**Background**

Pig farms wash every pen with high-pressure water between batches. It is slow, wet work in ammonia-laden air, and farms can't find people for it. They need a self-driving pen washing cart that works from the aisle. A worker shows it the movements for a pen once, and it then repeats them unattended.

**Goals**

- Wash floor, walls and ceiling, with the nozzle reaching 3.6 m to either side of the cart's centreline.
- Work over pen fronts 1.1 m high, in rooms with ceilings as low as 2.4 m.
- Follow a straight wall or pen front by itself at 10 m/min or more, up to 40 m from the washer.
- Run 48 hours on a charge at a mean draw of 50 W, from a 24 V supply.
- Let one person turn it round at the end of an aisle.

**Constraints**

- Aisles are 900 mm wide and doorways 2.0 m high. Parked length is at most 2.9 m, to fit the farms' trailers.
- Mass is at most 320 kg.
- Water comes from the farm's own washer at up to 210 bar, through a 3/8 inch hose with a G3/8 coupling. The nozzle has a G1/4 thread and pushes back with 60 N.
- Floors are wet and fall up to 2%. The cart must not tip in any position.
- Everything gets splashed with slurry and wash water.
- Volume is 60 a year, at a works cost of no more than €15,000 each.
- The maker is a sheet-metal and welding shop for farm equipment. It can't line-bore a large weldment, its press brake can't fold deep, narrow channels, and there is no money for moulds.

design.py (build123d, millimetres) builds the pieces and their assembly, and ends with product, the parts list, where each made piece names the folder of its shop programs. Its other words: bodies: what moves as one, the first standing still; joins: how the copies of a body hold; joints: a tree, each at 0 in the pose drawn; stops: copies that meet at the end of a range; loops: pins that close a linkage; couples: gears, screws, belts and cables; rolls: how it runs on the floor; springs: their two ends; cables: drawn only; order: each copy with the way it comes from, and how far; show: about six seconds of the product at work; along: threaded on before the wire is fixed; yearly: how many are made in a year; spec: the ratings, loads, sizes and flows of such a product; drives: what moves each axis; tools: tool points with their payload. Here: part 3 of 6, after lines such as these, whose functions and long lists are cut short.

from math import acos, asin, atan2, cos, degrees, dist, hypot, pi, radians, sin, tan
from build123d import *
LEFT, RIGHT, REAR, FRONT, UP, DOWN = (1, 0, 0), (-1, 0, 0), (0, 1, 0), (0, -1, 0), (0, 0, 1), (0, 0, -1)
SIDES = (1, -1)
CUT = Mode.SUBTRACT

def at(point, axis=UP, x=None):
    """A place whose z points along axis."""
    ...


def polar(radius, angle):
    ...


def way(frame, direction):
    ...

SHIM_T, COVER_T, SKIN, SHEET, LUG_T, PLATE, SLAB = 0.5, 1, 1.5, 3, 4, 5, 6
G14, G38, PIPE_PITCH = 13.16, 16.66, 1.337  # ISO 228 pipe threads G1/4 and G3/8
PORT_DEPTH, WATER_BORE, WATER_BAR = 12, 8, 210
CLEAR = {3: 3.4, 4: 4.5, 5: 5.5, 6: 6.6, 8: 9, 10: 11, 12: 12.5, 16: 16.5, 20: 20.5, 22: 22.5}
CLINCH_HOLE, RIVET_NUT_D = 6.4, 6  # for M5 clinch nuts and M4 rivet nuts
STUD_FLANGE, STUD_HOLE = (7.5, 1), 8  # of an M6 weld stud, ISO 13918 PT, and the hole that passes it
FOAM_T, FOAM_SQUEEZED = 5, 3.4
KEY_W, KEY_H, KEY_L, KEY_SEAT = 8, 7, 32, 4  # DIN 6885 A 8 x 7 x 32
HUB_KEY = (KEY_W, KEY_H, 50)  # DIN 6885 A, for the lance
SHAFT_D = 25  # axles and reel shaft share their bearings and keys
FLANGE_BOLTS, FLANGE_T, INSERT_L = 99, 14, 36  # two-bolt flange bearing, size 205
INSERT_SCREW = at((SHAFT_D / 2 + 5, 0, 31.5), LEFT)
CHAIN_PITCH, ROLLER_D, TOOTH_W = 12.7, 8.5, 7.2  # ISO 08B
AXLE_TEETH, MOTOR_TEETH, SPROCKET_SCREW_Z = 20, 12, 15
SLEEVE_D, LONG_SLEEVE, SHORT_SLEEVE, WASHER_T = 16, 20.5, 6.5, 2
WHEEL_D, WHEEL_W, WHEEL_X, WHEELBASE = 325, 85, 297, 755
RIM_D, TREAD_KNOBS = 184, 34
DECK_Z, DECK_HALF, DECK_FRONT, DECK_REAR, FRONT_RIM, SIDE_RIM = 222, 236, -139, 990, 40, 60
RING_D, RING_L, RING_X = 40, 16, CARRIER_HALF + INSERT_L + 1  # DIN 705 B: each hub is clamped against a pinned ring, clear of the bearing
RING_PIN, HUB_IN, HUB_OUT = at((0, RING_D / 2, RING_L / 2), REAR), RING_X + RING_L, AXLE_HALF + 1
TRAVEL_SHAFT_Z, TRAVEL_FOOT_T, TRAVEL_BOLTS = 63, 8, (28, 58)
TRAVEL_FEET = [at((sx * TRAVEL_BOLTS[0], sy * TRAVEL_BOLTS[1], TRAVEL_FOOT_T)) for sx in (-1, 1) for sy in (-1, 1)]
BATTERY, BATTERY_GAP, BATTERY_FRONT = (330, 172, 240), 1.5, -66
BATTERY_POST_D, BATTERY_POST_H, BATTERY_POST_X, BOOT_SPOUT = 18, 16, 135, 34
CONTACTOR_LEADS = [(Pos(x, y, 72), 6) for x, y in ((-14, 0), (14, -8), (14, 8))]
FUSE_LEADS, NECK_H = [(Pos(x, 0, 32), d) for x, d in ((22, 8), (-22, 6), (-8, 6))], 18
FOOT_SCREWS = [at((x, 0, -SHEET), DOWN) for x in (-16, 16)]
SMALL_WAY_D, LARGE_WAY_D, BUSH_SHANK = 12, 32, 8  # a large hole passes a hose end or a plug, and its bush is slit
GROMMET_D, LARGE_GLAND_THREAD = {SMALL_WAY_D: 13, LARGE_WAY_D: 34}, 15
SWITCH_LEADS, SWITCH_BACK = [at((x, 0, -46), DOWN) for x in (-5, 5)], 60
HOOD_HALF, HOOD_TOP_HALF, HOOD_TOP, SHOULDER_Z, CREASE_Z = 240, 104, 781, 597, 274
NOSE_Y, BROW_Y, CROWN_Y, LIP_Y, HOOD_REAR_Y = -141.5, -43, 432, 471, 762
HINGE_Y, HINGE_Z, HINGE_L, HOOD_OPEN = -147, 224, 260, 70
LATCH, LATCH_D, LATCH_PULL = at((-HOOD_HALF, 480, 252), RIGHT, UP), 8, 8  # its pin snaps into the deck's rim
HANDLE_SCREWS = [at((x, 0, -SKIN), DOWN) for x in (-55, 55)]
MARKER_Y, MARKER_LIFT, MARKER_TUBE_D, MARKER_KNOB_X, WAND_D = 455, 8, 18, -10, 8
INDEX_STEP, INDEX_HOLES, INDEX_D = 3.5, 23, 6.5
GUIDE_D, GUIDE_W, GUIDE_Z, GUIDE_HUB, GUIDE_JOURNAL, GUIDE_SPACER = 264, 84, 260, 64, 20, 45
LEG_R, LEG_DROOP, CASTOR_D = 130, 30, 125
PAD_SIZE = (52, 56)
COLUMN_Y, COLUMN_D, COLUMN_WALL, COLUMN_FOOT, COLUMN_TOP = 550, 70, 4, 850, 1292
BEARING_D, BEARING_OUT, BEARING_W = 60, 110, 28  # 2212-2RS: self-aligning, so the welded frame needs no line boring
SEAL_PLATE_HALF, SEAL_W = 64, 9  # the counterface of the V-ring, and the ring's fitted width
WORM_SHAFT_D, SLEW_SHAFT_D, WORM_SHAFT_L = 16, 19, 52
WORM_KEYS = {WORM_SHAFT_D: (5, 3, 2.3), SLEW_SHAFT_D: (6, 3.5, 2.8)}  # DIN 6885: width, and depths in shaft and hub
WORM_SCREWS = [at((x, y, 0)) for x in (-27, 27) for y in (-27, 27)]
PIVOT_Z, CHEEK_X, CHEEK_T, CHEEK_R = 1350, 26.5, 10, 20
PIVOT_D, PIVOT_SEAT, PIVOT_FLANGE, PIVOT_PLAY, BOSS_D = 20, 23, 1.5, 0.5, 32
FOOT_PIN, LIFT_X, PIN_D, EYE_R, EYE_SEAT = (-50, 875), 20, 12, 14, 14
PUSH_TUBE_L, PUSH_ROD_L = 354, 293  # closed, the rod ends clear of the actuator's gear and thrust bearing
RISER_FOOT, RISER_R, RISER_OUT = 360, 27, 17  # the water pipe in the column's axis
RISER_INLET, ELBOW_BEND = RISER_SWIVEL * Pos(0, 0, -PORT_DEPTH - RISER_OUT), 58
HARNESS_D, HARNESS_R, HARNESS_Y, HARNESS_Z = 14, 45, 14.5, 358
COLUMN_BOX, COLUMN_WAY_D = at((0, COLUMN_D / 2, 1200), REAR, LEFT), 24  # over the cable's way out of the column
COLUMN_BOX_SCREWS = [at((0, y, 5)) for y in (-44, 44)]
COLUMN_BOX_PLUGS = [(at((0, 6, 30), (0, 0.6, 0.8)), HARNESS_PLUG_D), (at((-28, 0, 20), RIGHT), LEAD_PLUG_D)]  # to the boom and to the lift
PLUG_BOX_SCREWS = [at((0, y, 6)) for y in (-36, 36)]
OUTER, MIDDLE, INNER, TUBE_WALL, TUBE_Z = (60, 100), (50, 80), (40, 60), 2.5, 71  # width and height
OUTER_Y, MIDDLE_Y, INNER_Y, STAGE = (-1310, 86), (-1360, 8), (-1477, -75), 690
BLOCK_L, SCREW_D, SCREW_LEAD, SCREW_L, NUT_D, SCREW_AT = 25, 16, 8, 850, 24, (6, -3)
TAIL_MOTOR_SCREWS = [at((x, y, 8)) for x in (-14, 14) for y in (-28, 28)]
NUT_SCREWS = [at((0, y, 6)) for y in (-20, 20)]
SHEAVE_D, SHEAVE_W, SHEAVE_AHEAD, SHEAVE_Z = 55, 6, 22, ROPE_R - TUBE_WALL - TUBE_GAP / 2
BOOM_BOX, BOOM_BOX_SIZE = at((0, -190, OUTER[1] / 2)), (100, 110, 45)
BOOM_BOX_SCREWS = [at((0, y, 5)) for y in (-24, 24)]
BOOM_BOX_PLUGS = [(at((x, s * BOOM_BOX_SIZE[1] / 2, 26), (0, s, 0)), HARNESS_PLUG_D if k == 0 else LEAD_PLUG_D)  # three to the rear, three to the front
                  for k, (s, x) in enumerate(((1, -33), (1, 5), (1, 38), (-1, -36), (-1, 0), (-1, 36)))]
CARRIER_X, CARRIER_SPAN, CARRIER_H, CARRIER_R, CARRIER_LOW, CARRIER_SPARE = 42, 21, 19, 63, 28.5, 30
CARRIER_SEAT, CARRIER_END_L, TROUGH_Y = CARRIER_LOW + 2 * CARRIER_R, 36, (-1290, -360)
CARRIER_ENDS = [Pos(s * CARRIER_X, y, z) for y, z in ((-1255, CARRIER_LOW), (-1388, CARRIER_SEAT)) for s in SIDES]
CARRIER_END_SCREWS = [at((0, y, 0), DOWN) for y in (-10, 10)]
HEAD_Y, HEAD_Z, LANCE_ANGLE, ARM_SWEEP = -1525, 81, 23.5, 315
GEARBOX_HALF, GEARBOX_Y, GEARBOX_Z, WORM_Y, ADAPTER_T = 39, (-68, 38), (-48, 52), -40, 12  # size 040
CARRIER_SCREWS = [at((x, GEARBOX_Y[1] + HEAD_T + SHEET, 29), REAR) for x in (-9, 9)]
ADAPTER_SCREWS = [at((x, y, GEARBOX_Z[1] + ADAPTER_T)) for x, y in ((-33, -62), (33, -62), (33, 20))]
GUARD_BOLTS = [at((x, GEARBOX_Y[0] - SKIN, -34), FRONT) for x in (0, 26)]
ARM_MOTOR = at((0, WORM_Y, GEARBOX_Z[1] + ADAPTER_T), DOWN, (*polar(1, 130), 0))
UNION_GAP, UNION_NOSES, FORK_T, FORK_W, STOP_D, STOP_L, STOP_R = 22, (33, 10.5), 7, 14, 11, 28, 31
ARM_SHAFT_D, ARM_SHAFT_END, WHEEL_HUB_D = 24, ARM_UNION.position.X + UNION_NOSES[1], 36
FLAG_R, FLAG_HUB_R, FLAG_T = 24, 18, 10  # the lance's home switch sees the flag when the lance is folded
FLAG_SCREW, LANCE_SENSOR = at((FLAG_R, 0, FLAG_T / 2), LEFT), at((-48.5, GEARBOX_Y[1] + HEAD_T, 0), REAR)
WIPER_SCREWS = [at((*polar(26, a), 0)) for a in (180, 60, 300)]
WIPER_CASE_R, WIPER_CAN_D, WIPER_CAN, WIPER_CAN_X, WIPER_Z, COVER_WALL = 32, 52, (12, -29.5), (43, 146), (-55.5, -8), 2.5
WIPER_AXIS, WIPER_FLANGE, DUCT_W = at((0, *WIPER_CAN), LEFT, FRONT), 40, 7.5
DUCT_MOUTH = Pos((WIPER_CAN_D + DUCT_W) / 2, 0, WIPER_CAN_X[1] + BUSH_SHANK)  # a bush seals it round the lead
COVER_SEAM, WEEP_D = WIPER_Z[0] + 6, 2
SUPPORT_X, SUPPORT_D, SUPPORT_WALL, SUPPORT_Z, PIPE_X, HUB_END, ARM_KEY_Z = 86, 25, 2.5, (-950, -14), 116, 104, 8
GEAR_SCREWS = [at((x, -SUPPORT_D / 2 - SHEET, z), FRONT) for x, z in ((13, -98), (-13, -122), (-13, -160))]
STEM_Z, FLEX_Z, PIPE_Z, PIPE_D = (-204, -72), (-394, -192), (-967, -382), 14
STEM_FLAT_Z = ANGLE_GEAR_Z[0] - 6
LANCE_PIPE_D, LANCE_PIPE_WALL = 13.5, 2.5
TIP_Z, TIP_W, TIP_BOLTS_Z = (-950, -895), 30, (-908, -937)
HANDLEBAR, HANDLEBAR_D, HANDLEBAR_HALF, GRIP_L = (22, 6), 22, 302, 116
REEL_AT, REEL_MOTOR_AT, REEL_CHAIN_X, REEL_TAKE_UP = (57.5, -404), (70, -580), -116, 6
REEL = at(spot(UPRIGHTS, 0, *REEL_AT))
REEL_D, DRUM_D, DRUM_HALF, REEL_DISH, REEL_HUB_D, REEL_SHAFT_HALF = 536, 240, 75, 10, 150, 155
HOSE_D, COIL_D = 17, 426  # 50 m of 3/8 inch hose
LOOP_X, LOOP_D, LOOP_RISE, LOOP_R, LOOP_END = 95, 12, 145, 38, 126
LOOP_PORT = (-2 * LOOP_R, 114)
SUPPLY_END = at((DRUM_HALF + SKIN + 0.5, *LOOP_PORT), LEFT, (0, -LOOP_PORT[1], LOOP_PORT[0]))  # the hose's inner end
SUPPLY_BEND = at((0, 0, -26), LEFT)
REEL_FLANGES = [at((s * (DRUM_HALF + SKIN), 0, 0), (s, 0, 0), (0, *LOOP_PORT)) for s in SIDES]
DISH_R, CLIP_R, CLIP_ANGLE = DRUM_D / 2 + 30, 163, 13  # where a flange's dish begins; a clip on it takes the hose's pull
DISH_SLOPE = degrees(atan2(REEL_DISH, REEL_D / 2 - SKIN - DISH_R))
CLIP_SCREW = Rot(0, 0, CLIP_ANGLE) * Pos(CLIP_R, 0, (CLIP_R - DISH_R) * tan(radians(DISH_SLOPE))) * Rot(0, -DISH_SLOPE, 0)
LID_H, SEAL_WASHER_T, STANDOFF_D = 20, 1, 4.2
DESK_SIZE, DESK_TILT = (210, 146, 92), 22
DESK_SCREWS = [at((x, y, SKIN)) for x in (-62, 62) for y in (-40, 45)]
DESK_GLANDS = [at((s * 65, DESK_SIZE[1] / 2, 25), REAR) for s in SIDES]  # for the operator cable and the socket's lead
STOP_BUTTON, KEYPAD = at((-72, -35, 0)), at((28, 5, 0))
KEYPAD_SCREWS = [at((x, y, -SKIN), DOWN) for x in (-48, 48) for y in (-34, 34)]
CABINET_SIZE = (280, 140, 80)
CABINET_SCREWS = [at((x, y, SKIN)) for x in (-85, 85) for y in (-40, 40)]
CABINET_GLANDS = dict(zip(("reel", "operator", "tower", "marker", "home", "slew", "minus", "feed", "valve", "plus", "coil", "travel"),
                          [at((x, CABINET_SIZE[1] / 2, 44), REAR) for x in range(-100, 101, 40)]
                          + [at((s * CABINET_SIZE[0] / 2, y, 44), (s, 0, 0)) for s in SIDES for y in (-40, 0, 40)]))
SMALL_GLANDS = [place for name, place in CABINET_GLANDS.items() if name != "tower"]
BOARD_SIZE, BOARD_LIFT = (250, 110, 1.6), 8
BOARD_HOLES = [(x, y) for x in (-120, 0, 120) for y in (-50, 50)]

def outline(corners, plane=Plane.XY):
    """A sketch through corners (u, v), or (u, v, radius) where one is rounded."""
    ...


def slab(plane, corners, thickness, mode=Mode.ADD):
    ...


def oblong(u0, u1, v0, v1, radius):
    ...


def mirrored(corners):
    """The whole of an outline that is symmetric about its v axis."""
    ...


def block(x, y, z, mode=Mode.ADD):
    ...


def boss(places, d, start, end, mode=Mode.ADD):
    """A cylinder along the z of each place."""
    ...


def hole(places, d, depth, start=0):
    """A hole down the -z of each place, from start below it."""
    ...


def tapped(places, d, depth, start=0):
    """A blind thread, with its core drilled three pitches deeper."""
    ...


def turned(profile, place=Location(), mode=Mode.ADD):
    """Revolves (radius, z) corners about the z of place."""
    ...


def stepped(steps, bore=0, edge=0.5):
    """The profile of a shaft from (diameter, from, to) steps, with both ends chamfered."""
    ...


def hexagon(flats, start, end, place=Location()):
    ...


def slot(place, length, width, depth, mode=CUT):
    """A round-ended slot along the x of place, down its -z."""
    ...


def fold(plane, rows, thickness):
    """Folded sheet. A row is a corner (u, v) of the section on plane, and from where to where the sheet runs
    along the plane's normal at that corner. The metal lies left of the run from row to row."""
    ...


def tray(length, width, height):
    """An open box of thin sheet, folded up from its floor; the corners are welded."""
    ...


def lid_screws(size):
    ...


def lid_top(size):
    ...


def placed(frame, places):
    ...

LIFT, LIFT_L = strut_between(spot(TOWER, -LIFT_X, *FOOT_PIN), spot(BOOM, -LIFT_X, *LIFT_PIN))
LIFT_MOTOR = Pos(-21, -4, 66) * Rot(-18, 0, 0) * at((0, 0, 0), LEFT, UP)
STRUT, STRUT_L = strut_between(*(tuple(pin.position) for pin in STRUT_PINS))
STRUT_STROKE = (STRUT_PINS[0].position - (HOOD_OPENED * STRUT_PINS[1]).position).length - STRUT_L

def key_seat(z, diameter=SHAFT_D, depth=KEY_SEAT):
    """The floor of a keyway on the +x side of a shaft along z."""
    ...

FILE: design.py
def make_carrier_bracket():
    """It straddles the front sheave, and draws both energy chains out with the inner tube."""
    y, low, half = INNER_Y[0], TUBE_Z + INNER[1] / 2 + 1, CARRIER_X + CARRIER_SPAN / 2
    front, rear = (CARRIER_ENDS[2].position.Y + s * CARRIER_END_L / 2 for s in (-1, 1))
    section = [(y, low), (y, low + 23), (y + 36, low + 23), (y + 62, CARRIER_SEAT), (rear, CARRIER_SEAT)]
    with BuildPart() as part:
        fold(Plane.YZ, [(u, v, -17, 17) for u, v in section[::-1]], SHEET)
        slab(Plane.XY.offset(CARRIER_SEAT - SHEET), oblong(-half, half, front, rear, 3), SHEET)
        slot(at((0, rear, CARRIER_SEAT), UP, REAR), 2 * CARRIER_END_L - 4, SHEAVE_W + 4, SHEET)
        hole(placed(Pos(0, HEAD_Y, HEAD_Z), CARRIER_SCREWS), CLEAR[5], SHEET)
        boss([end * screw for end in CARRIER_ENDS[2:] for screw in CARRIER_END_SCREWS], CLEAR[3], 0, SHEET, CUT)
    return part.part


def make_motor_adapter():
    with BuildPart() as part:
        slab(Plane.XY.offset(GEARBOX_Z[1]), oblong(-GEARBOX_HALF, GEARBOX_HALF, GEARBOX_Y[0] + 0.5, GEARBOX_Y[1] - 2, 6), ADAPTER_T)
        boss(ARM_MOTOR, 22, 0, ADAPTER_T, CUT)
        boss(placed(ARM_MOTOR, WIPER_SCREWS), CLEAR[6], 0, ADAPTER_T, CUT)
        boss(placed(ARM_MOTOR, WIPER_SCREWS), 11, 5, ADAPTER_T, CUT)
        hole(ADAPTER_SCREWS, CLEAR[5], ADAPTER_T)
    return part.part


def make_guard():
    face, near, far = GEARBOX_Y[0], GEARBOX_HALF + 1, -75
    rows = [(face, -47, -20), (face, 10, far), (face, 16, far), (face - 14, 123.5, far), (22, 123.5, far)]
    with BuildPart() as part:
        fold(Plane.YZ, [(y, z, x, near) for y, z, x in rows], SKIN)
        hole(GUARD_BOLTS, CLEAR[6], SKIN)
    return part.part


def make_arm_shaft():
    """Hollow: the water passes from the union on one end to the elbow on the other."""
    flange = GEARBOX_HALF + 3
    with BuildPart() as part:
        turned(stepped([(ARM_SHAFT_D - 0.03, ARM_SHAFT_END, flange), (52, flange, flange + 5), (40, flange + 5, HUB_END)], WATER_BORE, 1))
        tapped([at((0, 0, ARM_SHAFT_END), DOWN), Pos(0, 0, HUB_END)], G14, PORT_DEPTH)
        slot(key_seat(ARM_KEY_Z, ARM_SHAFT_D), HUB_KEY[2], HUB_KEY[0], -HUB_KEY[1])
        block((SUPPORT_Z[1], -21), (-21, 21), (SUPPORT_X - 18, HUB_END), CUT)
    return part.part


def make_home_flag():
    """A collar that keeps the arm shaft in the gearbox; its lobe is the home switch's mark."""
    with BuildPart() as part:
        boss(Location(), 2 * FLAG_HUB_R, 0, FLAG_T)
        slab(Plane.XY, [(0, -7), (FLAG_R, -7, 2), (FLAG_R, 7, 2), (0, 7)], FLAG_T)
        boss(Location(), ARM_SHAFT_D, 0, FLAG_T, CUT)
        hole(FLAG_SCREW, 5, FLAG_R)
    return part.part


def make_union_spacer():
    with BuildPart() as part:
        turned(stepped([(STOP_D, 0, STOP_L)], CLEAR[6]))
    return part.part


def make_lance_tube():
    with BuildPart() as part:
        boss(Location(), SUPPORT_D, *SUPPORT_Z)
        boss(Location(), SUPPORT_D - 2 * SUPPORT_WALL, *SUPPORT_Z, CUT)
        hole([at((0, -SUPPORT_D / 2, z), FRONT) for z in TIP_BOLTS_Z], CLEAR[5], SUPPORT_D)
    return part.part

def make_gear_plate():
    with BuildPart() as part:
        slab(Plane.XZ.offset(SUPPORT_D / 2), oblong(SUPPORT_X - PIPE_X - 5, 21, -170, -88, 6), SHEET)
        hole(GEAR_SCREWS, CLEAR[5], SHEET)
    return part.part


def make_nozzle_spindle():
    low, high = STEM_Z
    with BuildPart() as part:
        turned(stepped([(G14, low, low + PORT_DEPTH + 3), (PIPE_D, low + PORT_DEPTH + 3, high - PORT_DEPTH - 3), (G14, high - PORT_DEPTH - 3, high)], 7, 1))
        slot(key_seat(STEM_FLAT_Z, PIPE_D, 1), 11, 6, -2)  # the set screw's seat
    return part.part


def make_lance_pipe():
    low, high = PIPE_Z
    with BuildPart() as part:
        turned(stepped([(G14, low, low + PORT_DEPTH + 3), (LANCE_PIPE_D, low + PORT_DEPTH + 3, high - PORT_DEPTH - 3), (G14, high - PORT_DEPTH - 3, high)],
                       LANCE_PIPE_D - 2 * LANCE_PIPE_WALL, 0.3))
    return part.part


def make_tip_block():
    with BuildPart() as part:
        slab(Plane.XY.offset(TIP_Z[0]), oblong(SUPPORT_X - 15, PIPE_X + 12, -TIP_W / 2 - 1, TIP_W / 2 + 1, 9), TIP_Z[1] - TIP_Z[0])
        boss(Pos(SUPPORT_X, 0, 0), SUPPORT_D, *TIP_Z, CUT)
        boss(Pos(PIPE_X, 0, 0), LANCE_PIPE_D + 0.2, *TIP_Z, CUT)
        hole([at((SUPPORT_X, -TIP_W / 2 - 1, z), FRONT) for z in TIP_BOLTS_Z], CLEAR[5], TIP_W + 2)
    return part.part


def wiper_case(grow, z0, z1, mode=Mode.ADD):
    """The worm case of the small gearmotor with the flange for its can, grown all round."""
    reach, (low, high) = WIPER_FLANGE + grow, (WIPER_CAN[0] + s * (WIPER_CAN_D / 2 + 2 + grow) for s in (-1, 1))
    with BuildSketch(Plane.XY.offset(z0)) as sketch:
        Circle(WIPER_CASE_R + grow)
        add(outline([(0, low), (reach, low, 3), (reach, high, 3), (8, high, 20), (-20 - grow, 20 + grow)]))
    extrude(sketch.sketch, amount=z1 - z0, mode=mode)


def make_gear_cover():
    """With the motor cap it makes one boot; the seam between them is sealed with silicone. It weeps at the end away from the lead."""
    grow = COVER_WALL + 0.2
    with BuildPart() as part:
        wiper_case(grow, WIPER_Z[0] - COVER_WALL, COVER_SEAM)
        chamfer(part.faces().sort_by(Axis.Z)[0].edges(), 1.5)
        wiper_case(grow - 0.25, COVER_SEAM, COVER_SEAM + 1)
        wiper_case(grow, COVER_SEAM + 1, WIPER_Z[1])
        wiper_case(0.2, *WIPER_Z, CUT)
        slot(at((WIPER_CAN_X[0], WIPER_CAN[0], WIPER_CAN[1] + 20), LEFT, UP), 70.6, 30.6, 8)
        hole(at((-WIPER_CASE_R - grow, 0, WIPER_Z[1] - 4), RIGHT), WEEP_D, 2 * COVER_WALL)
    return part.part


def make_motor_cap():
    """A domed sleeve over the whole can, with a duct along it for the lead; it goes on before the lead's plug."""
    r, start, end = WIPER_CAN_D / 2 + 0.15, WIPER_FLANGE + COVER_WALL + 0.2, WIPER_CAN_X[1]
    top, half, way = DUCT_MOUTH.position.Z, DUCT_W / 2 + COVER_WALL, SMALL_WAY_D / 2
    with BuildPart() as part:
        turned([(0, start), (r + COVER_WALL, start), (r + COVER_WALL, end - 4.5, 16), (r - 10, top), (0, top)])
        slab(Plane.XY.offset(start), oblong(r - 10, r + DUCT_W + COVER_WALL, -half, half, 3), top - start)
        boss(DUCT_MOUTH, SMALL_WAY_D + 2 * COVER_WALL, -BUSH_SHANK - COVER_WALL, 0)
        turned([(0, start), (r, start), (r, end - 6), (r - 11.5, top - COVER_WALL), (0, top - COVER_WALL)], mode=CUT)
        block((r - 1, r + DUCT_W), (-DUCT_W / 2, DUCT_W / 2), (start + 20, end), CUT)
        turned([(0, 0), (way, 0), (way, -BUSH_SHANK), (DUCT_W / 2 - 0.5, -BUSH_SHANK - COVER_WALL - 1), (0, -BUSH_SHANK - COVER_WALL - 1)], DUCT_MOUTH, CUT)
    return part.part


# ================================================================ reel
def reel_profile():
    """The hollow side of a flange, from the middle to the lip."""
    r = REEL_D / 2 - SKIN
    return [(SHAFT_D / 2 + 7.5, 0), (DISH_R, 0), (r, REEL_DISH), (r, REEL_DISH + 10)]


def make_reel_flange():
    (hub, _), (knee, _), (r, dish), (_, lip) = reel_profile()
    slope = radians(DISH_SLOPE)
    with BuildPart() as part:
        turned([(hub, 0), (knee, 0, 40), (r, dish, 5), (r, lip), (r + SKIN, lip), (r + SKIN, dish - SKIN * tan(pi / 4 - slope / 2), 5 + SKIN),
                (knee + SKIN * tan(slope / 2), -SKIN, 40 + SKIN), (hub, -SKIN)])
        hole(Pos(hypot(*LOOP_PORT), 0, 0), 18, SKIN)
        boss(CLIP_SCREW, CLEAR[6], -2 * SKIN, SKIN, CUT)
    return part.part


def make_reel_drum():
    with BuildPart() as part:
        boss(Location(), DRUM_D, -DRUM_HALF, DRUM_HALF)
        boss(Location(), DRUM_D - 2 * SKIN, -DRUM_HALF, DRUM_HALF, CUT)
    return part.part


def make_reel_hub():
    with BuildPart() as part:
        boss(Location(), REEL_HUB_D, 0, LUG_T)
        boss(Location(), SHAFT_D + 0.2, 0, LUG_T, CUT)
    return part.part


def make_reel_shaft():
    with BuildPart() as part:
        boss(Location(), SHAFT_D, -REEL_SHAFT_HALF, REEL_SHAFT_HALF)
        boss(Location(), 13, -REEL_SHAFT_HALF, REEL_SHAFT_HALF, CUT)
        tapped([at((0, 0, s * REEL_SHAFT_HALF), (0, 0, s)) for s in SIDES], G38, PORT_DEPTH)
        hole(at((SHAFT_D / 2, 0, LOOP_X), LEFT), LOOP_D, SHAFT_D / 2)
        slot(key_seat(REEL_CHAIN_X + 12), KEY_L, KEY_W, -KEY_H)
    return part.part


def make_reel_pipe():
    with BuildPart() as part:
        with BuildLine(Plane.YZ) as path:
            Line((0, 8), (0, LOOP_RISE))
            CenterArc((-LOOP_R, LOOP_RISE), LOOP_R, 0, 180)
            Line((-2 * LOOP_R, LOOP_RISE), (-2 * LOOP_R, LOOP_END))
        with BuildSketch(Plane.XY.offset(8)):
            Circle(LOOP_D / 2)
            Circle(WATER_BORE / 2, mode=CUT)
        sweep(path=path.wire())
    return part.part


# ================================================================ boxes
def box_shell(size, floor_screws, glands):
    tray(*size)
    hole(floor_screws, CLEAR[5], SKIN)
    hole(glands, CLEAR[16], SKIN)
    hole(lid_screws(size), RIVET_NUT_D, SKIN, 2)


def lid_shell(size):
    """Its top lies on z = 0, and the skirt hangs over the box."""
    tray(size[0] + 4, size[1] + 4, LID_H)
    mirror(about=Plane.XY, mode=Mode.REPLACE)
    hole(placed(lid_top(size).inverse(), lid_screws(size)), CLEAR[4], SKIN)


def gasket(size):
    """Closed-cell foam that reaches over the box's rim."""
    x, y = size[0] / 2, size[1] / 2
    with BuildPart() as part:
        slab(Plane.XY, oblong(-x, x, -y, y, 1), FOAM_T)
        slab(Plane.XY, oblong(8 - x, x - 8, 8 - y, y - 8, 4), FOAM_T, CUT)
    return part.part


def make_desk_box():
    with BuildPart() as part:
        box_shell(DESK_SIZE, DESK_SCREWS, DESK_GLANDS)
    return part.part


def make_desk_lid():
    with BuildPart() as part:
        lid_shell(DESK_SIZE)
        hole(STOP_BUTTON, CLEAR[22], SKIN)
        hole(placed(KEYPAD, KEYPAD_SCREWS), CLEAR[4], SKIN)
        slab(Plane(KEYPAD), oblong(-38, 38, -24, 24, 4), -SKIN, CUT)
    return part.part


def make_desk_gasket():
    return gasket(DESK_SIZE)


def make_control_box():
    with BuildPart() as part:
        box_shell(CABINET_SIZE, CABINET_SCREWS, SMALL_GLANDS)
        hole(CABINET_GLANDS["tower"], CLEAR[20], SKIN)
        hole([Pos(x, y, SKIN) for x, y in BOARD_HOLES], STANDOFF_D, SKIN)
    return part.part


def make_control_lid():
    with BuildPart() as part:
        lid_shell(CABINET_SIZE)
    return part.part


def make_control_gasket():
    return gasket(CABINET_SIZE)


def make_drive_board():
    x, y, thickness = BOARD_SIZE[0] / 2, BOARD_SIZE[1] / 2, BOARD_SIZE[2]
    with BuildPart() as part:
        block((-x, x), (-y, y), (0, thickness))
        hole([Pos(*place, thickness) for place in BOARD_HOLES], 3.2, thickness)
    return part.part


# ================================================================ standard parts
HEX_FLATS = {5: 8, 6: 10, 8: 13, 10: 16, 12: 18, 16: 24, 20: 30}
HEX_HEAD = {5: 3.5, 6: 4, 8: 5.3, 10: 6.4, 12: 7.5}
CAP_HEAD = {4: 7, 5: 8.5, 6: 10, 8: 13}
BUTTON_HEAD = {3: (5.6, 2.4), 4: (7.6, 2.2), 5: (9.5, 2.75), 6: (10.5, 3.3), 8: (14, 4.4), 10: (17.5, 5.5)}
NUT_HEIGHT = {5: (4.7, 6.2), 6: (5.2, 7), 8: (6.8, 9.2), 10: (8.4, 11.4), 12: (10.8, 14.4)}
WASHER = {6: (6.4, 12, 1.6), 10: (10.5, 20, 2), 12: (13, 24, 2.5), 16: (17, 30, 3)}


def standard(name):
    """A standard part from its name, as ISO4017 M10x30."""
    kind, size = name.split()
    d, length = (*map(float, size.lstrip("M").split("x")), 0)[:2]
    here = Location()
    with BuildPart() as part:
        if kind in ("ISO4017", "ISO4762", "ISO7380", "ISO7045", "ISO4026", "ROD"):
            turned([(0, -length), (d / 2 - 0.5, -length), (d / 2, 0.5 - length), (d / 2, 0), (0, 0)])
        if kind == "ISO4017":
            hexagon(HEX_FLATS[d], 0, HEX_HEAD[d])
        elif kind == "ISO4762":
            boss(here, CAP_HEAD[d], 0, d)
            extrude(Pos(0, 0, d) * outline([polar(0.47 * d, 60 * k) for k in range(6)]), amount=-d / 2, mode=CUT)
        elif kind in ("ISO7380", "ISO7045"):
            across, high = BUTTON_HEAD[d]
            turned([(0, 0), (across / 2, 0), (across / 2, high / 5), (across / 3, high * 0.8, high), (across / 5, high), (0, high)])
            extrude(Pos(0, 0, high) * outline([polar(0.34 * d, 60 * k) for k in range(6)]), amount=-high / 2, mode=CUT)
        elif kind in ("ISO4032", "ISO4035", "ISO7040"):
            hexagon(HEX_FLATS[d], 0, d / 2 if kind == "ISO4035" else NUT_HEIGHT[d][0])
            if kind == "ISO7040":
                boss(here, HEX_FLATS[d] - 1, *NUT_HEIGHT[d])
            boss(here, d, 0, 2 * d, CUT)
        elif kind == "ISO7089":
            boss(here, WASHER[d][1], 0, WASHER[d][2])
            boss(here, WASHER[d][0], 0, 3, CUT)
        elif kind in ("ISO13918", "ISO2338"):
            boss(here, d, 0, length)
            if kind == "ISO13918":
                boss(here, STUD_FLANGE[0], 0, STUD_FLANGE[1])
        elif kind == "CLINCH":
            turned([(d / 2, -0.9), (CLINCH_HOLE / 2, -0.9), (CLINCH_HOLE / 2, 0), (d / 2 + 1.9, 0), (d / 2 + 1.9, 2), (d / 2, 2)])
        elif kind == "DIN6799":
            boss(here, 2 * d, 0, 1.2)
            boss(here, d, 0, 1.2, CUT)
            slab(Plane.XY, [(0, -0.42 * d), (0.3 * d, -0.42 * d), (d, -0.6 * d), (d, 0.6 * d), (0.3 * d, 0.42 * d), (0, 0.42 * d)], 1.2, CUT)
        elif kind == "GLAND":
            turned([(5.2, -8), (8, -8), (8, 0), (7.6, 0), (7.6, 5.5), (10.6, 5.5), (10.6, 20), (7.6, 25), (5.2, 25)])
            hexagon(19, 0, 3.5)
            boss(here, 10.4, -8, 25, CUT)
    return part.part


def ring(bore, outside, start, end):
    with BuildPart() as part:
        boss(Location(), outside, start, end)
        boss(Location(), bore, start, end, CUT)
    return part.part


def make_lid_nut():
    """A closed rivet nut; its thin head fills the gap between box and lid."""
    with BuildPart() as part:
        turned(stepped([(RIVET_NUT_D, -14, 0), (7.4, 0, 0.5)], edge=0.2))
        hole(Pos(0, 0, 0.5), 4, 9)
    return part.part


def make_large_gland():
    with BuildPart() as part:
        turned([(0, -LARGE_GLAND_THREAD), (10, -LARGE_GLAND_THREAD), (10, 7), (13, 7), (13, 24), (10, 29), (0, 29)])
        hexagon(24, 0, 4)
        boss(Location(), HARNESS_D + 0.2, -LARGE_GLAND_THREAD, 29, CUT)
    return part.part


def make_standoff():
    # Its head and clinching groove lie in the sheet
    with BuildPart() as part:
        boss(Location(), STANDOFF_D, 0, BOARD_LIFT)
        hole(Pos(0, 0, BOARD_LIFT), 3, 6)
    return part.part


def make_key(width=KEY_W, height=KEY_H, length=KEY_L):
    with BuildPart() as part:
        slot(Location(), length, width, -height, Mode.ADD)
    return part.part


def keyed_bore(d, start, end, width=KEY_W, above=3.3):
    boss(Location(), d, start, end, CUT)
    block((0, d / 2 + above), (-width / 2, width / 2), (start, end), CUT)


# ================================================================ bought units: running gear
def make_tyre():
    """A 3.50-6 tyre with diamond studs."""
    r, half, seat = WHEEL_D / 2, WHEEL_W / 2, RIM_D / 2 - 10
    crown = at((r - 56, 0, 0), LEFT, REAR)
    with BuildPart() as part:
        with BuildSketch(Plane.XZ):
            with BuildLine():
                tread = CenterArc((r - 56, 0), 51, -48, 96)
                for s, end in ((-1, tread @ 0), (1, tread @ 1)):
                    ThreePointArc(end, (r - 42, s * half), (seat + 10, s * 31))
                Polyline((seat + 10, 31), (seat + 10, 29), (seat, 29), (seat, -29), (seat + 10, -29), (seat + 10, -31))
            make_face()
        revolve(axis=Axis.Z)
        stud = Solid.extrude(Face(Wire.make_polygon([(10.5, 0, 48), (0, 7.5, 48), (-10.5, 0, 48), (0, -7.5, 48)])), (0, 0, 8))
        add([stud.moved(Rot(0, 0, 360 * (k + row % 2 / 2) / TREAD_KNOBS) * crown * Rot(12.5 * row, 0, 0)) for row in range(-3, 4)
             for k in range(TREAD_KNOBS)])
    return part.part


def make_rim():
    seat, inner, outer = RIM_D / 2 - 10, HUB_IN - WHEEL_X, HUB_OUT - WHEEL_X
    with BuildPart() as part:
        turned([(0, inner), (19, inner), (19, 0), (40, 0), (52, -6), (seat - 2, -6), (seat - 2, -31), (seat + 10, -31), (seat + 10, -29), (seat, -29),
                (seat, 29), (seat + 10, 29), (seat + 10, 32), (seat + 4, 33, 2), (seat - 3, 29, 4), (seat - 4, 14, 3), (seat - 12, 10, 3), (seat - 15, -3, 3),
                (52, -3, 6), (42, 8, 6), (24, 8, 3), (22, outer), (0, outer)])
        keyed_bore(SHAFT_D + 0.05, inner, outer)
        boss(Rot(0, 0, 250) * Pos(58, 0, -4) * Rot(0, -15, 0), 7, 0, 26)
    return part.part


def make_axle_ring():
    with BuildPart() as part:
        turned(stepped([(RING_D, 0, RING_L)], SHAFT_D + 0.03))
        hole(RING_PIN, 6, RING_D)
    return part.part


def make_guide_tyre():
    """A 3.00-4 tyre with a block tread."""
    r, half = GUIDE_D / 2, GUIDE_W / 2
    with BuildPart() as part:
        turned([(58, -27), (66, -27), (88, -half - 2, 30), (r - 3, 4 - half, 24), (r + 1, 0, 90), (r - 3, half - 4, 24), (88, half + 2, 30),
                (66, 27), (58, 27)])
        for z in (-19, -6.5, 6.5, 19):
            turned([(r - 4 - abs(z) / 8, z - 1.2), (r + 5, z - 1.2), (r + 5, z + 1.2), (r - 4 - abs(z) / 8, z + 1.2)], mode=CUT)
        with Locations(*[Rot(0, 0, 9 * k) * Pos(r - 2, 0, s * 28) * Rot(0, -s * 33, 0) for k in range(40) for s in SIDES]):
            Box(13, 4, 34, mode=CUT)
    return part.part


def make_guide_hub():
    half = GUIDE_HUB / 2
    with BuildPart() as part:
        turned([(GUIDE_JOURNAL / 2 + 0.05, -half), (17, -half), (17, -2), (54, -2), (54, -30), (66, -30), (66, -27), (58, -27), (58, 27), (66, 27), (66, 30),
                (54, 30), (54, 2), (17, 2), (17, half), (GUIDE_JOURNAL / 2 + 0.05, half)])
        with PolarLocations(35.5, 12):
            Box(39, 3, 52)
    return part.part


def make_bearing_flange():
    with BuildPart() as part:
        end = FLANGE_BOLTS / 2
        slab(Plane.XY, [(end + 41, 0, 15), (0, 36, 30), (-end - 41, 0, 15), (0, -36, 30)], FLANGE_T)
        boss(Location(), 66, 0, 27)
        boss(Location(), 35.5, 0, 27, CUT)
        boss(Location(), 42.1, 5.95, 24.05, CUT)
        hole([Pos(s * end, 0, FLANGE_T) for s in SIDES], CLEAR[10], FLANGE_T)
    return part.part


def make_bearing_insert():
    with BuildPart() as part:
        turned(stepped([(34, 2, 6), (42, 6, 24), (34, 24, INSERT_L)], SHAFT_D))
        hole(INSERT_SCREW, 6, 8)
    return part.part


def pitch_radius(teeth):
    return CHAIN_PITCH / 2 / sin(pi / teeth)


def sprocket(teeth, bore, hub, key_width, key_above):
    r = pitch_radius(teeth)
    with BuildPart() as part:
        with BuildSketch(Plane.XY.offset(-TOOTH_W / 2)):
            Circle(r + 2.5)
            with PolarLocations(r, teeth):
                Circle(ROLLER_D / 2 + 0.05, mode=CUT)
                Polygon((-1.8, -3.85), (4, -6.6), (4, 6.6), (-1.8, 3.85), align=None, mode=CUT)
        extrude(amount=TOOTH_W)
        boss(Location(), hub, 0, 24)
        keyed_bore(bore, -TOOTH_W / 2, 24, key_width, key_above)
        hole(at((hub / 2, 0, SPROCKET_SCREW_Z), LEFT), 6, hub / 2)
    return part.part


def make_axle_sprocket():
    return sprocket(AXLE_TEETH, SHAFT_D, 45, KEY_W, 3.3)


def make_motor_sprocket():
    return sprocket(MOTOR_TEETH, WORM_SHAFT_D, 34, 5, 2.3)


def chain_place(first, second):
    return at(first.position, LEFT, second.position - first.position)


def roller_chain(first, second, teeth):
    """A closed chain from an axle sprocket at first round a sprocket of so many teeth at second."""
    here, span = chain_place(first, second).inverse(), (second.position - first.position).length
    ra, rb = pitch_radius(AXLE_TEETH), pitch_radius(teeth)
    leave = degrees(acos((ra - rb) / span))
    seats = lambda place, count: [degrees(atan2(*way(here * place, (*polar(1, 360 * k / count), 0))[1::-1])) for k in range(count)]
    on_a, on_b = [a for a in seats(first, AXLE_TEETH) if abs(a) >= leave], [a for a in seats(second, teeth) if abs(a) <= leave]
    rollers = [Vector(polar(ra, a)) for a in on_a] + [Vector(polar(rb, a)) + (span, 0) for a in on_b]
    for s in SIDES:
        start, end = Vector(polar(ra, s * leave)), Vector(polar(rb, s * leave)) + (span, 0)
        low = CHAIN_PITCH - ra * radians(min(s * a for a in on_a if s * a > 0) - leave)
        high = (end - start).length - CHAIN_PITCH + rb * radians(leave - max(s * a for a in on_b))
        count = round((high - low) / CHAIN_PITCH)
        rollers += [start + (end - start).normalized() * (low + (high - low) * k / count) for k in range(count + 1)]
    with BuildPart() as part:
        with BuildSketch(Plane.XY.offset(TOOTH_W / 2 + 0.3), Plane.XY.offset(-TOOTH_W / 2 - 3.3)):
            for grow, mode in ((5.5, Mode.ADD), (-5.5, CUT)):
                with BuildLine():
                    a, b = CenterArc((0, 0), ra + grow, leave, 360 - 2 * leave), CenterArc((span, 0), rb + grow, -leave, 2 * leave)
                    Line(a @ 0, b @ 1)
                    Line(a @ 1, b @ 0)
                make_face(mode=mode)
        extrude(amount=3)
        boss([Pos(roller) for roller in rollers], ROLLER_D, -TOOTH_W / 2 - 1, TOOTH_W / 2 + 1)
    return part.part


def make_travel_motor():
    with BuildPart() as part:
        slab(Plane.XY, oblong(-39, 39, -70, 70, 6), TRAVEL_FOOT_T)
        slab(Plane.YZ.offset(-39), [(-48, 0), (48, 0), (48, 116, 14), (-48, 116, 14)], 78)
        turned(stepped([(40, 40, 76), (78, 76, 215), (58, 215, 240)], edge=3), at((0, 0, 94), FRONT))
        hole(at((-39, 0, TRAVEL_SHAFT_Z), RIGHT), WORM_SHAFT_D + 0.1, 30)
        hole(TRAVEL_FEET, CLEAR[8], TRAVEL_FOOT_T)
        block((39, 45), (-6, 6), (50, 110))  # the freewheel lever
    return part.part


def make_worm_motor(shaft=WORM_SHAFT_D):
    with BuildPart() as part:
        slab(Plane.XY.offset(-63), oblong(-40, 57, -40, 40, 10), 63)
        boss(Location(), 36, 0, 2)
        turned(stepped([(60, 30, 155), (46, 155, 178)], edge=3), at((28, 0, -33), REAR))
        hole(Pos(0, 0, 2), shaft + 0.1, 32)
        hole(WORM_SCREWS, 6, 13)
    return part.part


def make_worm_shaft(d=WORM_SHAFT_D):
    key, seat, _ = WORM_KEYS[d]
    with BuildPart() as part:
        turned(stepped([(d - 0.04, -29, WORM_SHAFT_L)]))
        slot(key_seat(32, d, seat), 36, key - 0.1, -key, Mode.ADD)
    return part.part


def make_castor():
    with BuildPart() as part:
        r, half = CASTOR_D / 2, LONG_SLEEVE - 0.25
        turned([(8, -half), (18, -half), (18, -6), (r - 12, -6), (r - 12, -18), (r, -18, 5), (r, 18, 5), (r - 12, 18), (r - 12, 6), (18, 6),
                (18, half), (8, half)])
    return part.part


def make_pedal_rubber():
    with BuildPart() as part:
        slab(Plane.XY, oblong(-PAD_SIZE[0] / 2 - 3, PAD_SIZE[0] / 2 + 3, -PAD_SIZE[1] / 2 - 3, PAD_SIZE[1] / 2 + 3, 10), 10)
        with Locations((0, 0, 10)):
            with GridLocations(0, 12, 1, 4):
                Box(70, 3, 5, mode=CUT)
            with GridLocations(18, 0, 2, 1):
                Box(3, 70, 5, mode=CUT)
    return part.part


def make_lock_pin():
    with BuildPart() as part:
        turned(stepped([(INDEX_D - 0.2, -42, 0), (12, 0, 7)], edge=1))
        boss(at((0, 0, 4), LEFT), 5, 0, 40)
    return part.part


def make_toggle_screw():
    with BuildPart() as part:
        turned(stepped([(8, -34, 0), (13, 0, 10)]))
        boss(Pos(0, 0, 6) * Rot(18, 0, 0), 7, 0, 40)
    return part.part


# ================================================================ bought units: hood, electrics and water
def hinge_leaf(knuckles, others, y, z):
    pitch = HINGE_L / 13
    places = lambda which: [at(((k - 6) * pitch, 0, 0), LEFT) for k in which]
    block((-HINGE_L / 2, HINGE_L / 2), y, z)
    boss(places(others), 7.6, -pitch / 2 - 0.1, pitch / 2 + 0.1, CUT)
    boss(places(knuckles), 7, 0.1 - pitch / 2, pitch / 2 - 0.1)


def make_fixed_leaf():
    with BuildPart() as part:
        hinge_leaf(range(0, 13, 2), range(1, 13, 2), (0, 35), (DECK_Z - HINGE_Z - 2, DECK_Z - HINGE_Z))
        boss(at((0, 0, 0), LEFT), 4, 1 - HINGE_L / 2, HINGE_L / 2 - 1)
    return part.part


def make_hood_leaf():
    with BuildPart() as part:
        hinge_leaf(range(1, 13, 2), range(0, 13, 2), (2, NOSE_Y - SKIN - HINGE_Y), (0, 24))
        boss(at((0, 0, 0), LEFT), 4.1, -HINGE_L / 2, HINGE_L / 2, CUT)
    return part.part


def make_handle():
    with BuildPart() as part:
        slab(Plane.XZ.offset(-14), mirrored([(66, 0), (64, 48, 24)]), 28)
        slab(Plane.XZ.offset(-14), mirrored([(46, 0), (46, 35, 12)]), 28, CUT)
        hole(HANDLE_SCREWS, 6, 12, SKIN)
    return part.part


def strut_eye(z):
    boss(at((0, 0, z), LEFT), 26, -10, 10)
    boss(at((0, 0, z), LEFT), SLEEVE_D, -10, 10, CUT)


def make_strut_tube():
    with BuildPart() as part:
        boss(Location(), 18, 10, 300)
        boss(Location(), 14, 30, 290, CUT)
        boss(Location(), 8.1, 290, 300, CUT)
        strut_eye(0)
    return part.part


def make_strut_rod():
    piston = 290 - STRUT_STROKE
    with BuildPart() as part:
        turned(stepped([(13.9, piston - 10, piston), (8, piston, STRUT_L - 10)]))
        strut_eye(STRUT_L)
    return part.part


def make_latch_body():
    with BuildPart() as part:
        turned(stepped([(16, -SKIN, 44)]))
        hexagon(19, 8, 14)
        boss(Location(), LATCH_D + 0.1, -SKIN, 44, CUT)
        boss(Location(), 12, 14, 18 + LATCH_PULL, CUT)
    return part.part


def make_latch_pin():
    """Its bevel rides over the deck's rim as the hood is pressed shut; the knob draws it back against the latch's own spring."""
    tip, r = DECK_HALF - SHEET - HOOD_HALF - 1.5, LATCH_D / 2
    with BuildPart() as part:
        turned(stepped([(LATCH_D, tip, 14), (11.9, 14, 18), (LATCH_D, 18, 46), (14, 46, 54), (25, 54, 62)]))
        slab(Plane.XZ.offset(-r), [(-r, tip), (1, tip), (-r, tip + r + 1)], LATCH_D, CUT)
    return part.part


def make_marker_wand():
    with BuildPart() as part:
        turned(stepped([(WAND_D - 0.1, -244, 64), (13, 64, 76)], edge=1))
    return part.part


def make_star_knob():
    with BuildPart() as part:
        turned([(0, -20), (2.5, -20), (2.5, 0), (6, 0), (6, 8), (15, 10), (15, 16, 3), (0, 17)])
        boss([Pos(*polar(17, 60 * k), 0) for k in range(6)], 10, 8, 18, CUT)
    return part.part


def make_plug_box():
    with BuildPart() as part:
        slab(Plane.XY, oblong(-14, 14, -28, 28, 3), 26)
        slab(Plane.XY, oblong(-9, 9, -42, 42, 4), 6)
        hole(PLUG_BOX_SCREWS, CLEAR[4], 6)
    return part.part


def make_battery():
    length, width, height = BATTERY
    with BuildPart() as part:
        slab(Plane.XY, oblong(-length / 2, length / 2, -width / 2, width / 2, 8), height)
        chamfer(part.faces().sort_by(Axis.Z)[-1].edges(), 3)
        boss([Pos(s * BATTERY_POST_X, 0, height) for s in SIDES], BATTERY_POST_D, 0, BATTERY_POST_H)
    return part.part


BOOT_LEAD = at((0, 0, BATTERY_POST_H + 4), LEFT)


def make_post_boot():
    """It grips the post's foot, and covers the lead's lug."""
    top = BATTERY_POST_H + 14
    with BuildPart() as part:
        turned([(0, 0), (14, 0), (14, top, 5), (0, top)])
        boss(BOOT_LEAD, 13, 0, BOOT_SPOUT)
        boss(Location(), BATTERY_POST_D - 0.6, 0, 8, CUT)
        boss(Location(), BATTERY_POST_D + 4, 8, top - 3, CUT)
        boss(BOOT_LEAD, 8, 0, BOOT_SPOUT, CUT)
    return part.part


def make_valve():
    with BuildPart() as part:
        block((-24, 24), (-30, 30), (0, 46))
        turned(stepped([(44, 46, 100), (14, 100, 108)], edge=2))
        boss(at((0, 0, 28), REAR), 10, -30, 30, CUT)
        hole([at((0, s * 30, 28), (0, s, 0)) for s in SIDES], G38, PORT_DEPTH)
        hole(FOOT_SCREWS, 5, 10, SHEET)
    return part.part


def make_strainer():
    with BuildPart() as part:
        turned(stepped([(G38, -PORT_DEPTH, 0), (28, 0, 64), (18, 64, 80)], 10))
    return part.part


def sealed_unit(x, y, leads):
    """A contactor or a fuse holder whose lid covers its studs."""
    with BuildPart() as part:
        slab(Plane.XY, oblong(-x, x, -y, y, 4), leads[0][0].position.Z + 8)
        for stud, d in leads:
            boss(stud, d + 5, 0, NECK_H)
            boss(stud, d, 0, NECK_H, CUT)
        hole(FOOT_SCREWS, 5, 10, SHEET)
    return part.part


def make_contactor():
    return sealed_unit(28, 20, CONTACTOR_LEADS)


def make_fuse_holder(leads):
    return sealed_unit(34, 14, leads)


def make_main_switch():
    """An isolator that is fixed by its neck; its studs lie in a sealed chamber behind the wall."""
    with BuildPart() as part:
        turned(stepped([(22, -SWITCH_BACK, 0), (44, 0, 10), (16, 10, 18)]))
        slab(Plane.XY.offset(18), oblong(-24, 24, -5, 5, 4), 14)
        boss(SWITCH_LEADS, 6, 0, SWITCH_BACK, CUT)
    return part.part


def make_proximity_switch(below=2):
    with BuildPart() as part:
        turned(stepped([(12, -below, 40 - below), (7, 40 - below, 46 - below)]))
    return part.part


def make_stop_button():
    with BuildPart() as part:
        turned([(0, -44), (10, -44), (10, -14), (11, -14), (11, 0), (14.5, 0), (14.5, 10), (8, 12), (8, 22), (20, 24), (20, 30, 3), (0, 35)])
    return part.part


def make_keypad():
    with BuildPart() as part:
        slab(Plane.XY, oblong(-56, 56, -42, 42, 5), 7)
        slab(Plane.XY, oblong(-37, 37, -23, 23, 4), -28)
        block((-40, 40), (-34, -6), (6, 7), CUT)
        with Locations((0, 19, 7)):
            with GridLocations(16, 16, 5, 2):
                Box(11, 11, 1.6)
        hole(KEYPAD_SCREWS, 4, 5.5, SKIN)
    return part.part


def make_socket():
    with BuildPart() as part:
        turned(stepped([(16, -14, 0), (24, 0, 6), (19, 6, 26)]))
    return part.part


def make_cable_saddle():
    with BuildPart() as part:
        block((-9, 9), (-6, 6), (-SHEET - 19, -SHEET))
        boss(at((0, 0, -16), REAR), 8.4, -6, 6, CUT)
        hole(Location(), 5, 6, SHEET)
    return part.part


def cable_bush(hole_d, cable_d):
    """Squeezed by its hole, it closes on the cable."""
    with BuildPart() as part:
        turned(stepped([(GROMMET_D[hole_d], -BUSH_SHANK, 0), (hole_d + 5, 0, 1.5)], cable_d))
    return part.part


def make_clutch_head():
    with BuildPart() as part:
        turned(stepped([(10, -50, -14), (12, -14, 0), (18, 0, 5)], 5.1))
        boss(Location(), 8, -44, -20, CUT)
    return part.part


def make_clutch_knob():
    with BuildPart() as part:
        turned(stepped([(7.9, -44, -38), (5, -38, 16)]))
        with Locations((0, 0, 22)):
            Sphere(12)
    return part.part


def make_grip():
    bore = HANDLEBAR_D / 2 - 0.3
    with BuildPart() as part:
        turned([(bore, 3 - GRIP_L), (16, 3 - GRIP_L), (16, 8 - GRIP_L), (14.5, 12 - GRIP_L), (15, 3, 5), (0, 3), (0, 0), (bore, 0)])
    return part.part


def make_union_body():
    with BuildPart() as part:
        slab(Plane.XY, [(0, -13), (STOP_R + 7, -13, 2), (STOP_R + 7, 13, 2), (0, 13)], FORK_T)
        turned(stepped([(40, 0, 22), (32, 22, 62)], edge=1))
        boss(at((0, 0, 48), REAR), 20, 0, 30)
        boss(Location(), 31, 0, 6, CUT)
        boss(Location(), 16.1, 0, 52, CUT)
        boss(Location(), 24.1, 11.95, 18.05, CUT)
        boss(at((0, 0, 48), REAR), WATER_BORE, 0, 30, CUT)
        slot(Pos(STOP_R + 10, 0, FORK_T), FORK_W + 20, FORK_W, FORK_T)
    return part.part


def union_stem(thread, nose, flats):
    with BuildPart() as part:
        turned(stepped([(thread, -nose - PORT_DEPTH, -nose), (flats - 1, -nose, 0), (30, 0, 4), (16, 4, 12), (24, 12, 18), (16, 18, 42)]))
        hexagon(flats, max(-nose, -20), -1)
        boss(Location(), WATER_BORE, -nose - PORT_DEPTH, 42, CUT)
    return part.part


def make_hose_coil():
    turns, r = 9, COIL_D / 2 - HOSE_D / 2
    pitch = (2 * DRUM_HALF - HOSE_D - 1) / (turns - 1)
    with BuildPart() as part:
        with BuildSketch(Plane.XZ):
            with Locations(((r + DRUM_D / 2) / 2, 0)):
                Rectangle(r - DRUM_D / 2, 2 * DRUM_HALF - 2)
            with Locations((r, 0)):
                with GridLocations(0, pitch, 1, turns):
                    Circle(HOSE_D / 2)
        revolve(axis=Axis.Z)
        end = REEL_SHAFT.inverse() * REEL * SUPPLY_END
        slab(Plane(end).offset(-42), [(-16, -30), (60, -30), (60, 30), (-16, 30)], 42, CUT)
        boss(end * SUPPLY_BEND, HOSE_D, 26, 60)
    return part.part


def make_supply_end():
    """A swaged 90 degree hose end: its swivel nipple goes through the reel's flange into the elbow, and the hose leaves along the drum."""
    with BuildPart() as part:
        turned(stepped([(20, -36, -15), (16, -15, 0), (G38, 0, PORT_DEPTH)]))
        hexagon(22, -15, -3)
        turned(stepped([(15, 0, 18), (22, 18, 58)]), SUPPLY_BEND)
        boss(SUPPLY_BEND, HOSE_D, 26, 58, CUT)
        boss(SUPPLY_BEND, WATER_BORE, 0, 26, CUT)
        boss(Location(), WATER_BORE, -30, PORT_DEPTH, CUT)
    return part.part

def make_hose_clip():
    screw = SUPPLY_END.inverse() * REEL_FLANGES[0] * CLIP_SCREW
    ends = screw.position.X - 6, screw.position.X + 6
    with BuildPart() as part:
        boss(SUPPLY_BEND, 22 + 2 * SKIN, *ends)
        block(ends, (-11 - SKIN, -11), (SUPPLY_BEND.position.Z, -2))
        slab(Plane(screw).offset(-2 * SKIN), oblong(-13, 6, -6, 6, 2), SKIN)
        boss(SUPPLY_BEND, 22, *ends, CUT)
        hole(screw, CLEAR[6], SKIN, SKIN)
    return part.part


def make_hose_coupling():
    with BuildPart() as part:
        turned(stepped([(G38, -10, 0), (15, 0, 30), (22, 30, 70)], 10))
        hexagon(22, 0, 20)
        boss(Location(), 10, 0, 20, CUT)
    return part.part


def make_reel_elbow():
    port = LOOP_X - SUPPLY_END.position.X
    with BuildPart() as part:
        block((-11, 10), (-10, 10), (-10, 14))
        hexagon(19, 14, 30)
        boss(at((0, 0, 0), RIGHT), 24, 0, port)
        hole(Pos(0, 0, 30), LOOP_D, 30 - LOOP_END + LOOP_PORT[1])
        boss(Location(), WATER_BORE, -4, 14, CUT)
        boss(at((0, 0, 0), RIGHT), WATER_BORE, 0, port, CUT)
        hole(at((-port, 0, 0), RIGHT), G38, PORT_DEPTH)
    return part.part


def make_shaft_plug():
    with BuildPart() as part:
        boss(Location(), G38, -10, 0)
        extrude(outline([polar(4.6, 60 * k) for k in range(6)]), amount=-5, mode=CUT)
    return part.part


# ================================================================ bought units: tower, boom and lance
def make_tower_bearing():
    with BuildPart() as part:
        boss(Location(), BEARING_OUT, 0, BEARING_W)
        boss(Location(), 74.1, 0, BEARING_W, CUT)
        boss(Location(), 90.1, 3.95, BEARING_W - 3.95, CUT)
        for z in (0, BEARING_W - 1):
            boss(Location(), 97, z, z + 1, CUT)
    return part.part


def make_tower_race():
    with BuildPart() as part:
        turned(stepped([(74, 0, 4), (90, 4, BEARING_W - 4), (74, BEARING_W - 4, BEARING_W)], BEARING_D))
    return part.part


def make_v_ring():
    """Stretched on the spindle; its lip bears on the seal plate."""
    r = COLUMN_D / 2
    with BuildPart() as part:
        turned([(r - 0.9, 3), (r + 1, 2), (r + 4.8, -0.3), (r + 6, -0.3), (r + 6, 1), (r + 2, 3.4), (r + 6, 3.6), (r + 4, SEAL_W), (r - 0.9, SEAL_W)])
    return part.part


def make_shaft_nut():
    with BuildPart() as part:
        turned(stepped([(80, -13, 0)], BEARING_D - 0.02, 2))
        with PolarLocations(40, 4):
            Box(6, 7, 30, mode=CUT)
    return part.part


def make_cheek_bush():
    with BuildPart() as part:
        turned(stepped([(PIVOT_SEAT + 0.06, -CHEEK_T, 0), (30, 0, PIVOT_FLANGE)], PIVOT_D + 0.04, 0.3))
    return part.part


def make_eye_bush():
    with BuildPart() as part:
        turned(stepped([(EYE_SEAT + 0.06, -SLAB / 2, SLAB / 2)], PIN_D, 0.3))
    return part.part


def box_plugs(plugs):
    """Keyed sockets, each with its lead's plug screwed on."""
    for place, d in plugs:
        turned(stepped([(d - 3, -1, 6), (d, 6, 18), (d - 3, 18, 32)]), place)


def make_column_box():
    """Its sealed back sits on the column."""
    with BuildPart() as part:
        slab(Plane.XY.offset(-6), oblong(-28, 28, -34, 34, 5), 42)
        slab(Plane.XY.offset(-3), oblong(-8, 8, -51, 51, 4), 8)
        boss(COLUMN_BOX.inverse(), COLUMN_D, COLUMN_FOOT, COLUMN_TOP, CUT)
        boss(Location(), COLUMN_WAY_D, -6, 20, CUT)
        hole(COLUMN_BOX_SCREWS, CLEAR[4], 10)
        box_plugs(COLUMN_BOX_PLUGS)
    return part.part


def make_boom_box():
    x, y, height = BOOM_BOX_SIZE[0] / 2, BOOM_BOX_SIZE[1] / 2, BOOM_BOX_SIZE[2]
    with BuildPart() as part:
        slab(Plane.XY, oblong(-x, x, -y, y, 2), height)
        hole(BOOM_BOX_SCREWS, CLEAR[4], 5)
        boss(BOOM_BOX_SCREWS, 9, 0, height, CUT)
        box_plugs(BOOM_BOX_PLUGS)
    return part.part


def make_carrier_end():
    """The end link of an energy chain."""
    x, y = CARRIER_SPAN / 2, CARRIER_END_L / 2
    with BuildPart() as part:
        slab(Plane.YZ.offset(-x), [(-y, 0), (y, 0), (y, CARRIER_H, 6), (-y, CARRIER_H, 6)], CARRIER_SPAN)
        block((2.5 - x, x - 2.5), (-y, y), (4, CARRIER_H - 1.5), CUT)
        hole(CARRIER_END_SCREWS, 3, 4)
    return part.part


def make_column_elbow():
    with BuildPart() as part:
        with BuildLine(Plane.XZ) as path:
            FilletPolyline((0, RISER_OUT), (0, ELBOW_BEND), (ELBOW_BEND, ELBOW_BEND), radius=18)
        with BuildSketch(Plane.XY.offset(RISER_OUT)):
            Circle(6)
        sweep(path=path.wire())
        hexagon(19, RISER_OUT - PORT_DEPTH, 20)
        hexagon(19, 23, 38)
        boss(at((0, 0, ELBOW_BEND), LEFT), 18, 24, ELBOW_BEND)
        with BuildSketch(Plane.XY.offset(RISER_OUT)):
            Circle(WATER_BORE / 2)
        sweep(path=path.wire(), mode=CUT)
        hole(Pos(0, 0, RISER_OUT), G14, PORT_DEPTH)
    return part.part


PIVOT_INLET, PIVOT_OUTLET = (at((0, 0, 10), (*polar(1, angle), 0)) for angle in (-32, 155))


def make_pivot_elbow():
    with BuildPart() as part:
        turned(stepped([(8, -8, 0), (26, 0, 20), (14, 20, 24)], edge=1))
        turned(stepped([(11, 0, 50), (15, 50, 76), (17, 76, 108)]), PIVOT_INLET)
        hexagon(18, 52, 68, PIVOT_INLET)
        boss(PIVOT_OUTLET, 12, 0, 24)
        boss(PIVOT_INLET, 7, 0, 108, CUT)
        boss(PIVOT_OUTLET, 7, 0, 24, CUT)
    return part.part


def clevis(place):
    """A fork that straddles a lug; its shank points along the z of place."""
    boss(place * at((0, 0, 0), LEFT), 26, -12, 12)
    slab(Plane(place), [(-12, -13), (12, -13), (12, 13), (-12, 13)], 22)
    slab(Plane(place).offset(-14), [(-3.3, -14), (3.3, -14), (3.3, 14), (-3.3, 14)], 32, CUT)
    boss(place * at((0, 0, 0), LEFT), PIN_D, -12, 12, CUT)


def push_tube(outside, rod):
    with BuildPart() as part:
        clevis(Location())
        boss(Location(), outside, 22, PUSH_TUBE_L)
        boss(Location(), rod + 0.1, 85, PUSH_TUBE_L, CUT)
    return part.part


def push_rod(tube, sleeve, sleeve_length, rod):
    with BuildPart() as part:
        clevis(Pos(0, 0, LIFT_L) * Rot(180, 0, 0))
        boss(Location(), sleeve, LIFT_L - sleeve_length, LIFT_L - 22)
        boss(Location(), tube + 0.6, LIFT_L - sleeve_length, LIFT_L - 24.5, CUT)
        boss(Location(), rod, LIFT_L - PUSH_ROD_L, LIFT_L - 22)
    return part.part


def make_actuator_tube():
    return push_tube(34, 22)


def make_actuator_rod():
    return push_rod(34, 39, 250, 22)


def make_gas_spring_tube():
    return push_tube(21, 10)


def make_gas_spring_rod():
    return push_rod(21, 25, 318, 10)


def make_wiper_motor():
    with BuildPart() as part:
        wiper_case(0, *WIPER_Z)
        boss(WIPER_SCREWS, 12, WIPER_Z[1], 0)
        boss(Location(), 26, WIPER_Z[1], 0)
        turned(stepped([(30, 30, WIPER_CAN_X[0]), (WIPER_CAN_D, *WIPER_CAN_X)], edge=6), WIPER_AXIS)
        hole(Location(), 12.1, 30)
        hole(WIPER_SCREWS, 6, 13)
    return part.part


def make_wiper_shaft():
    with BuildPart() as part:
        boss(Location(), 12, -29.9, 22)
        block((4.5, 7), (-7, 7), (2, 22), CUT)
    return part.part


def flatted_bore(place):
    """Takes the small gearmotor's shaft."""
    with BuildSketch(Plane(place)) as sketch:
        Circle(6)
        with Locations((6, 0)):
            Rectangle(3, 14, mode=CUT)
    extrude(sketch.sketch, amount=22.5, mode=CUT)


def make_actuator_motor():
    with BuildPart() as part:
        add(make_wiper_motor().moved(LIFT_MOTOR))
        slab(Plane.YZ.offset(-21), oblong(-34, 24, 34, 98, 8), 4)
    return part.part


def make_screw_motor():
    with BuildPart() as part:
        slab(Plane.XY, oblong(-21, 21, -35, 35, 4), 8)
        turned(stepped([(24.9, -4, 0), (52, 0, 128), (40, 128, 150)], edge=1))
        boss(Location(), SCREW_D + 0.1, -4, 30, CUT)
        hole(TAIL_MOTOR_SCREWS, CLEAR[5], 8)
    return part.part


def make_lead_screw():
    with BuildPart() as part:
        turned(stepped([(SCREW_D, -SCREW_L, 29)], edge=1))
    return part.part


def make_screw_nut():
    with BuildPart() as part:
        slot(at((0, 0, 6), UP, REAR), 54, NUT_D, 6, Mode.ADD)
        boss(Location(), NUT_D - 0.1, -BLOCK_L, 0)
        boss(Location(), SCREW_D + 0.2, -BLOCK_L, 6, CUT)
        hole(NUT_SCREWS, CLEAR[5], 6)
    return part.part


def make_rope_stud():
    with BuildPart() as part:
        turned(stepped([(4, -52, -24), (5, -24, 22)]))
    return part.part
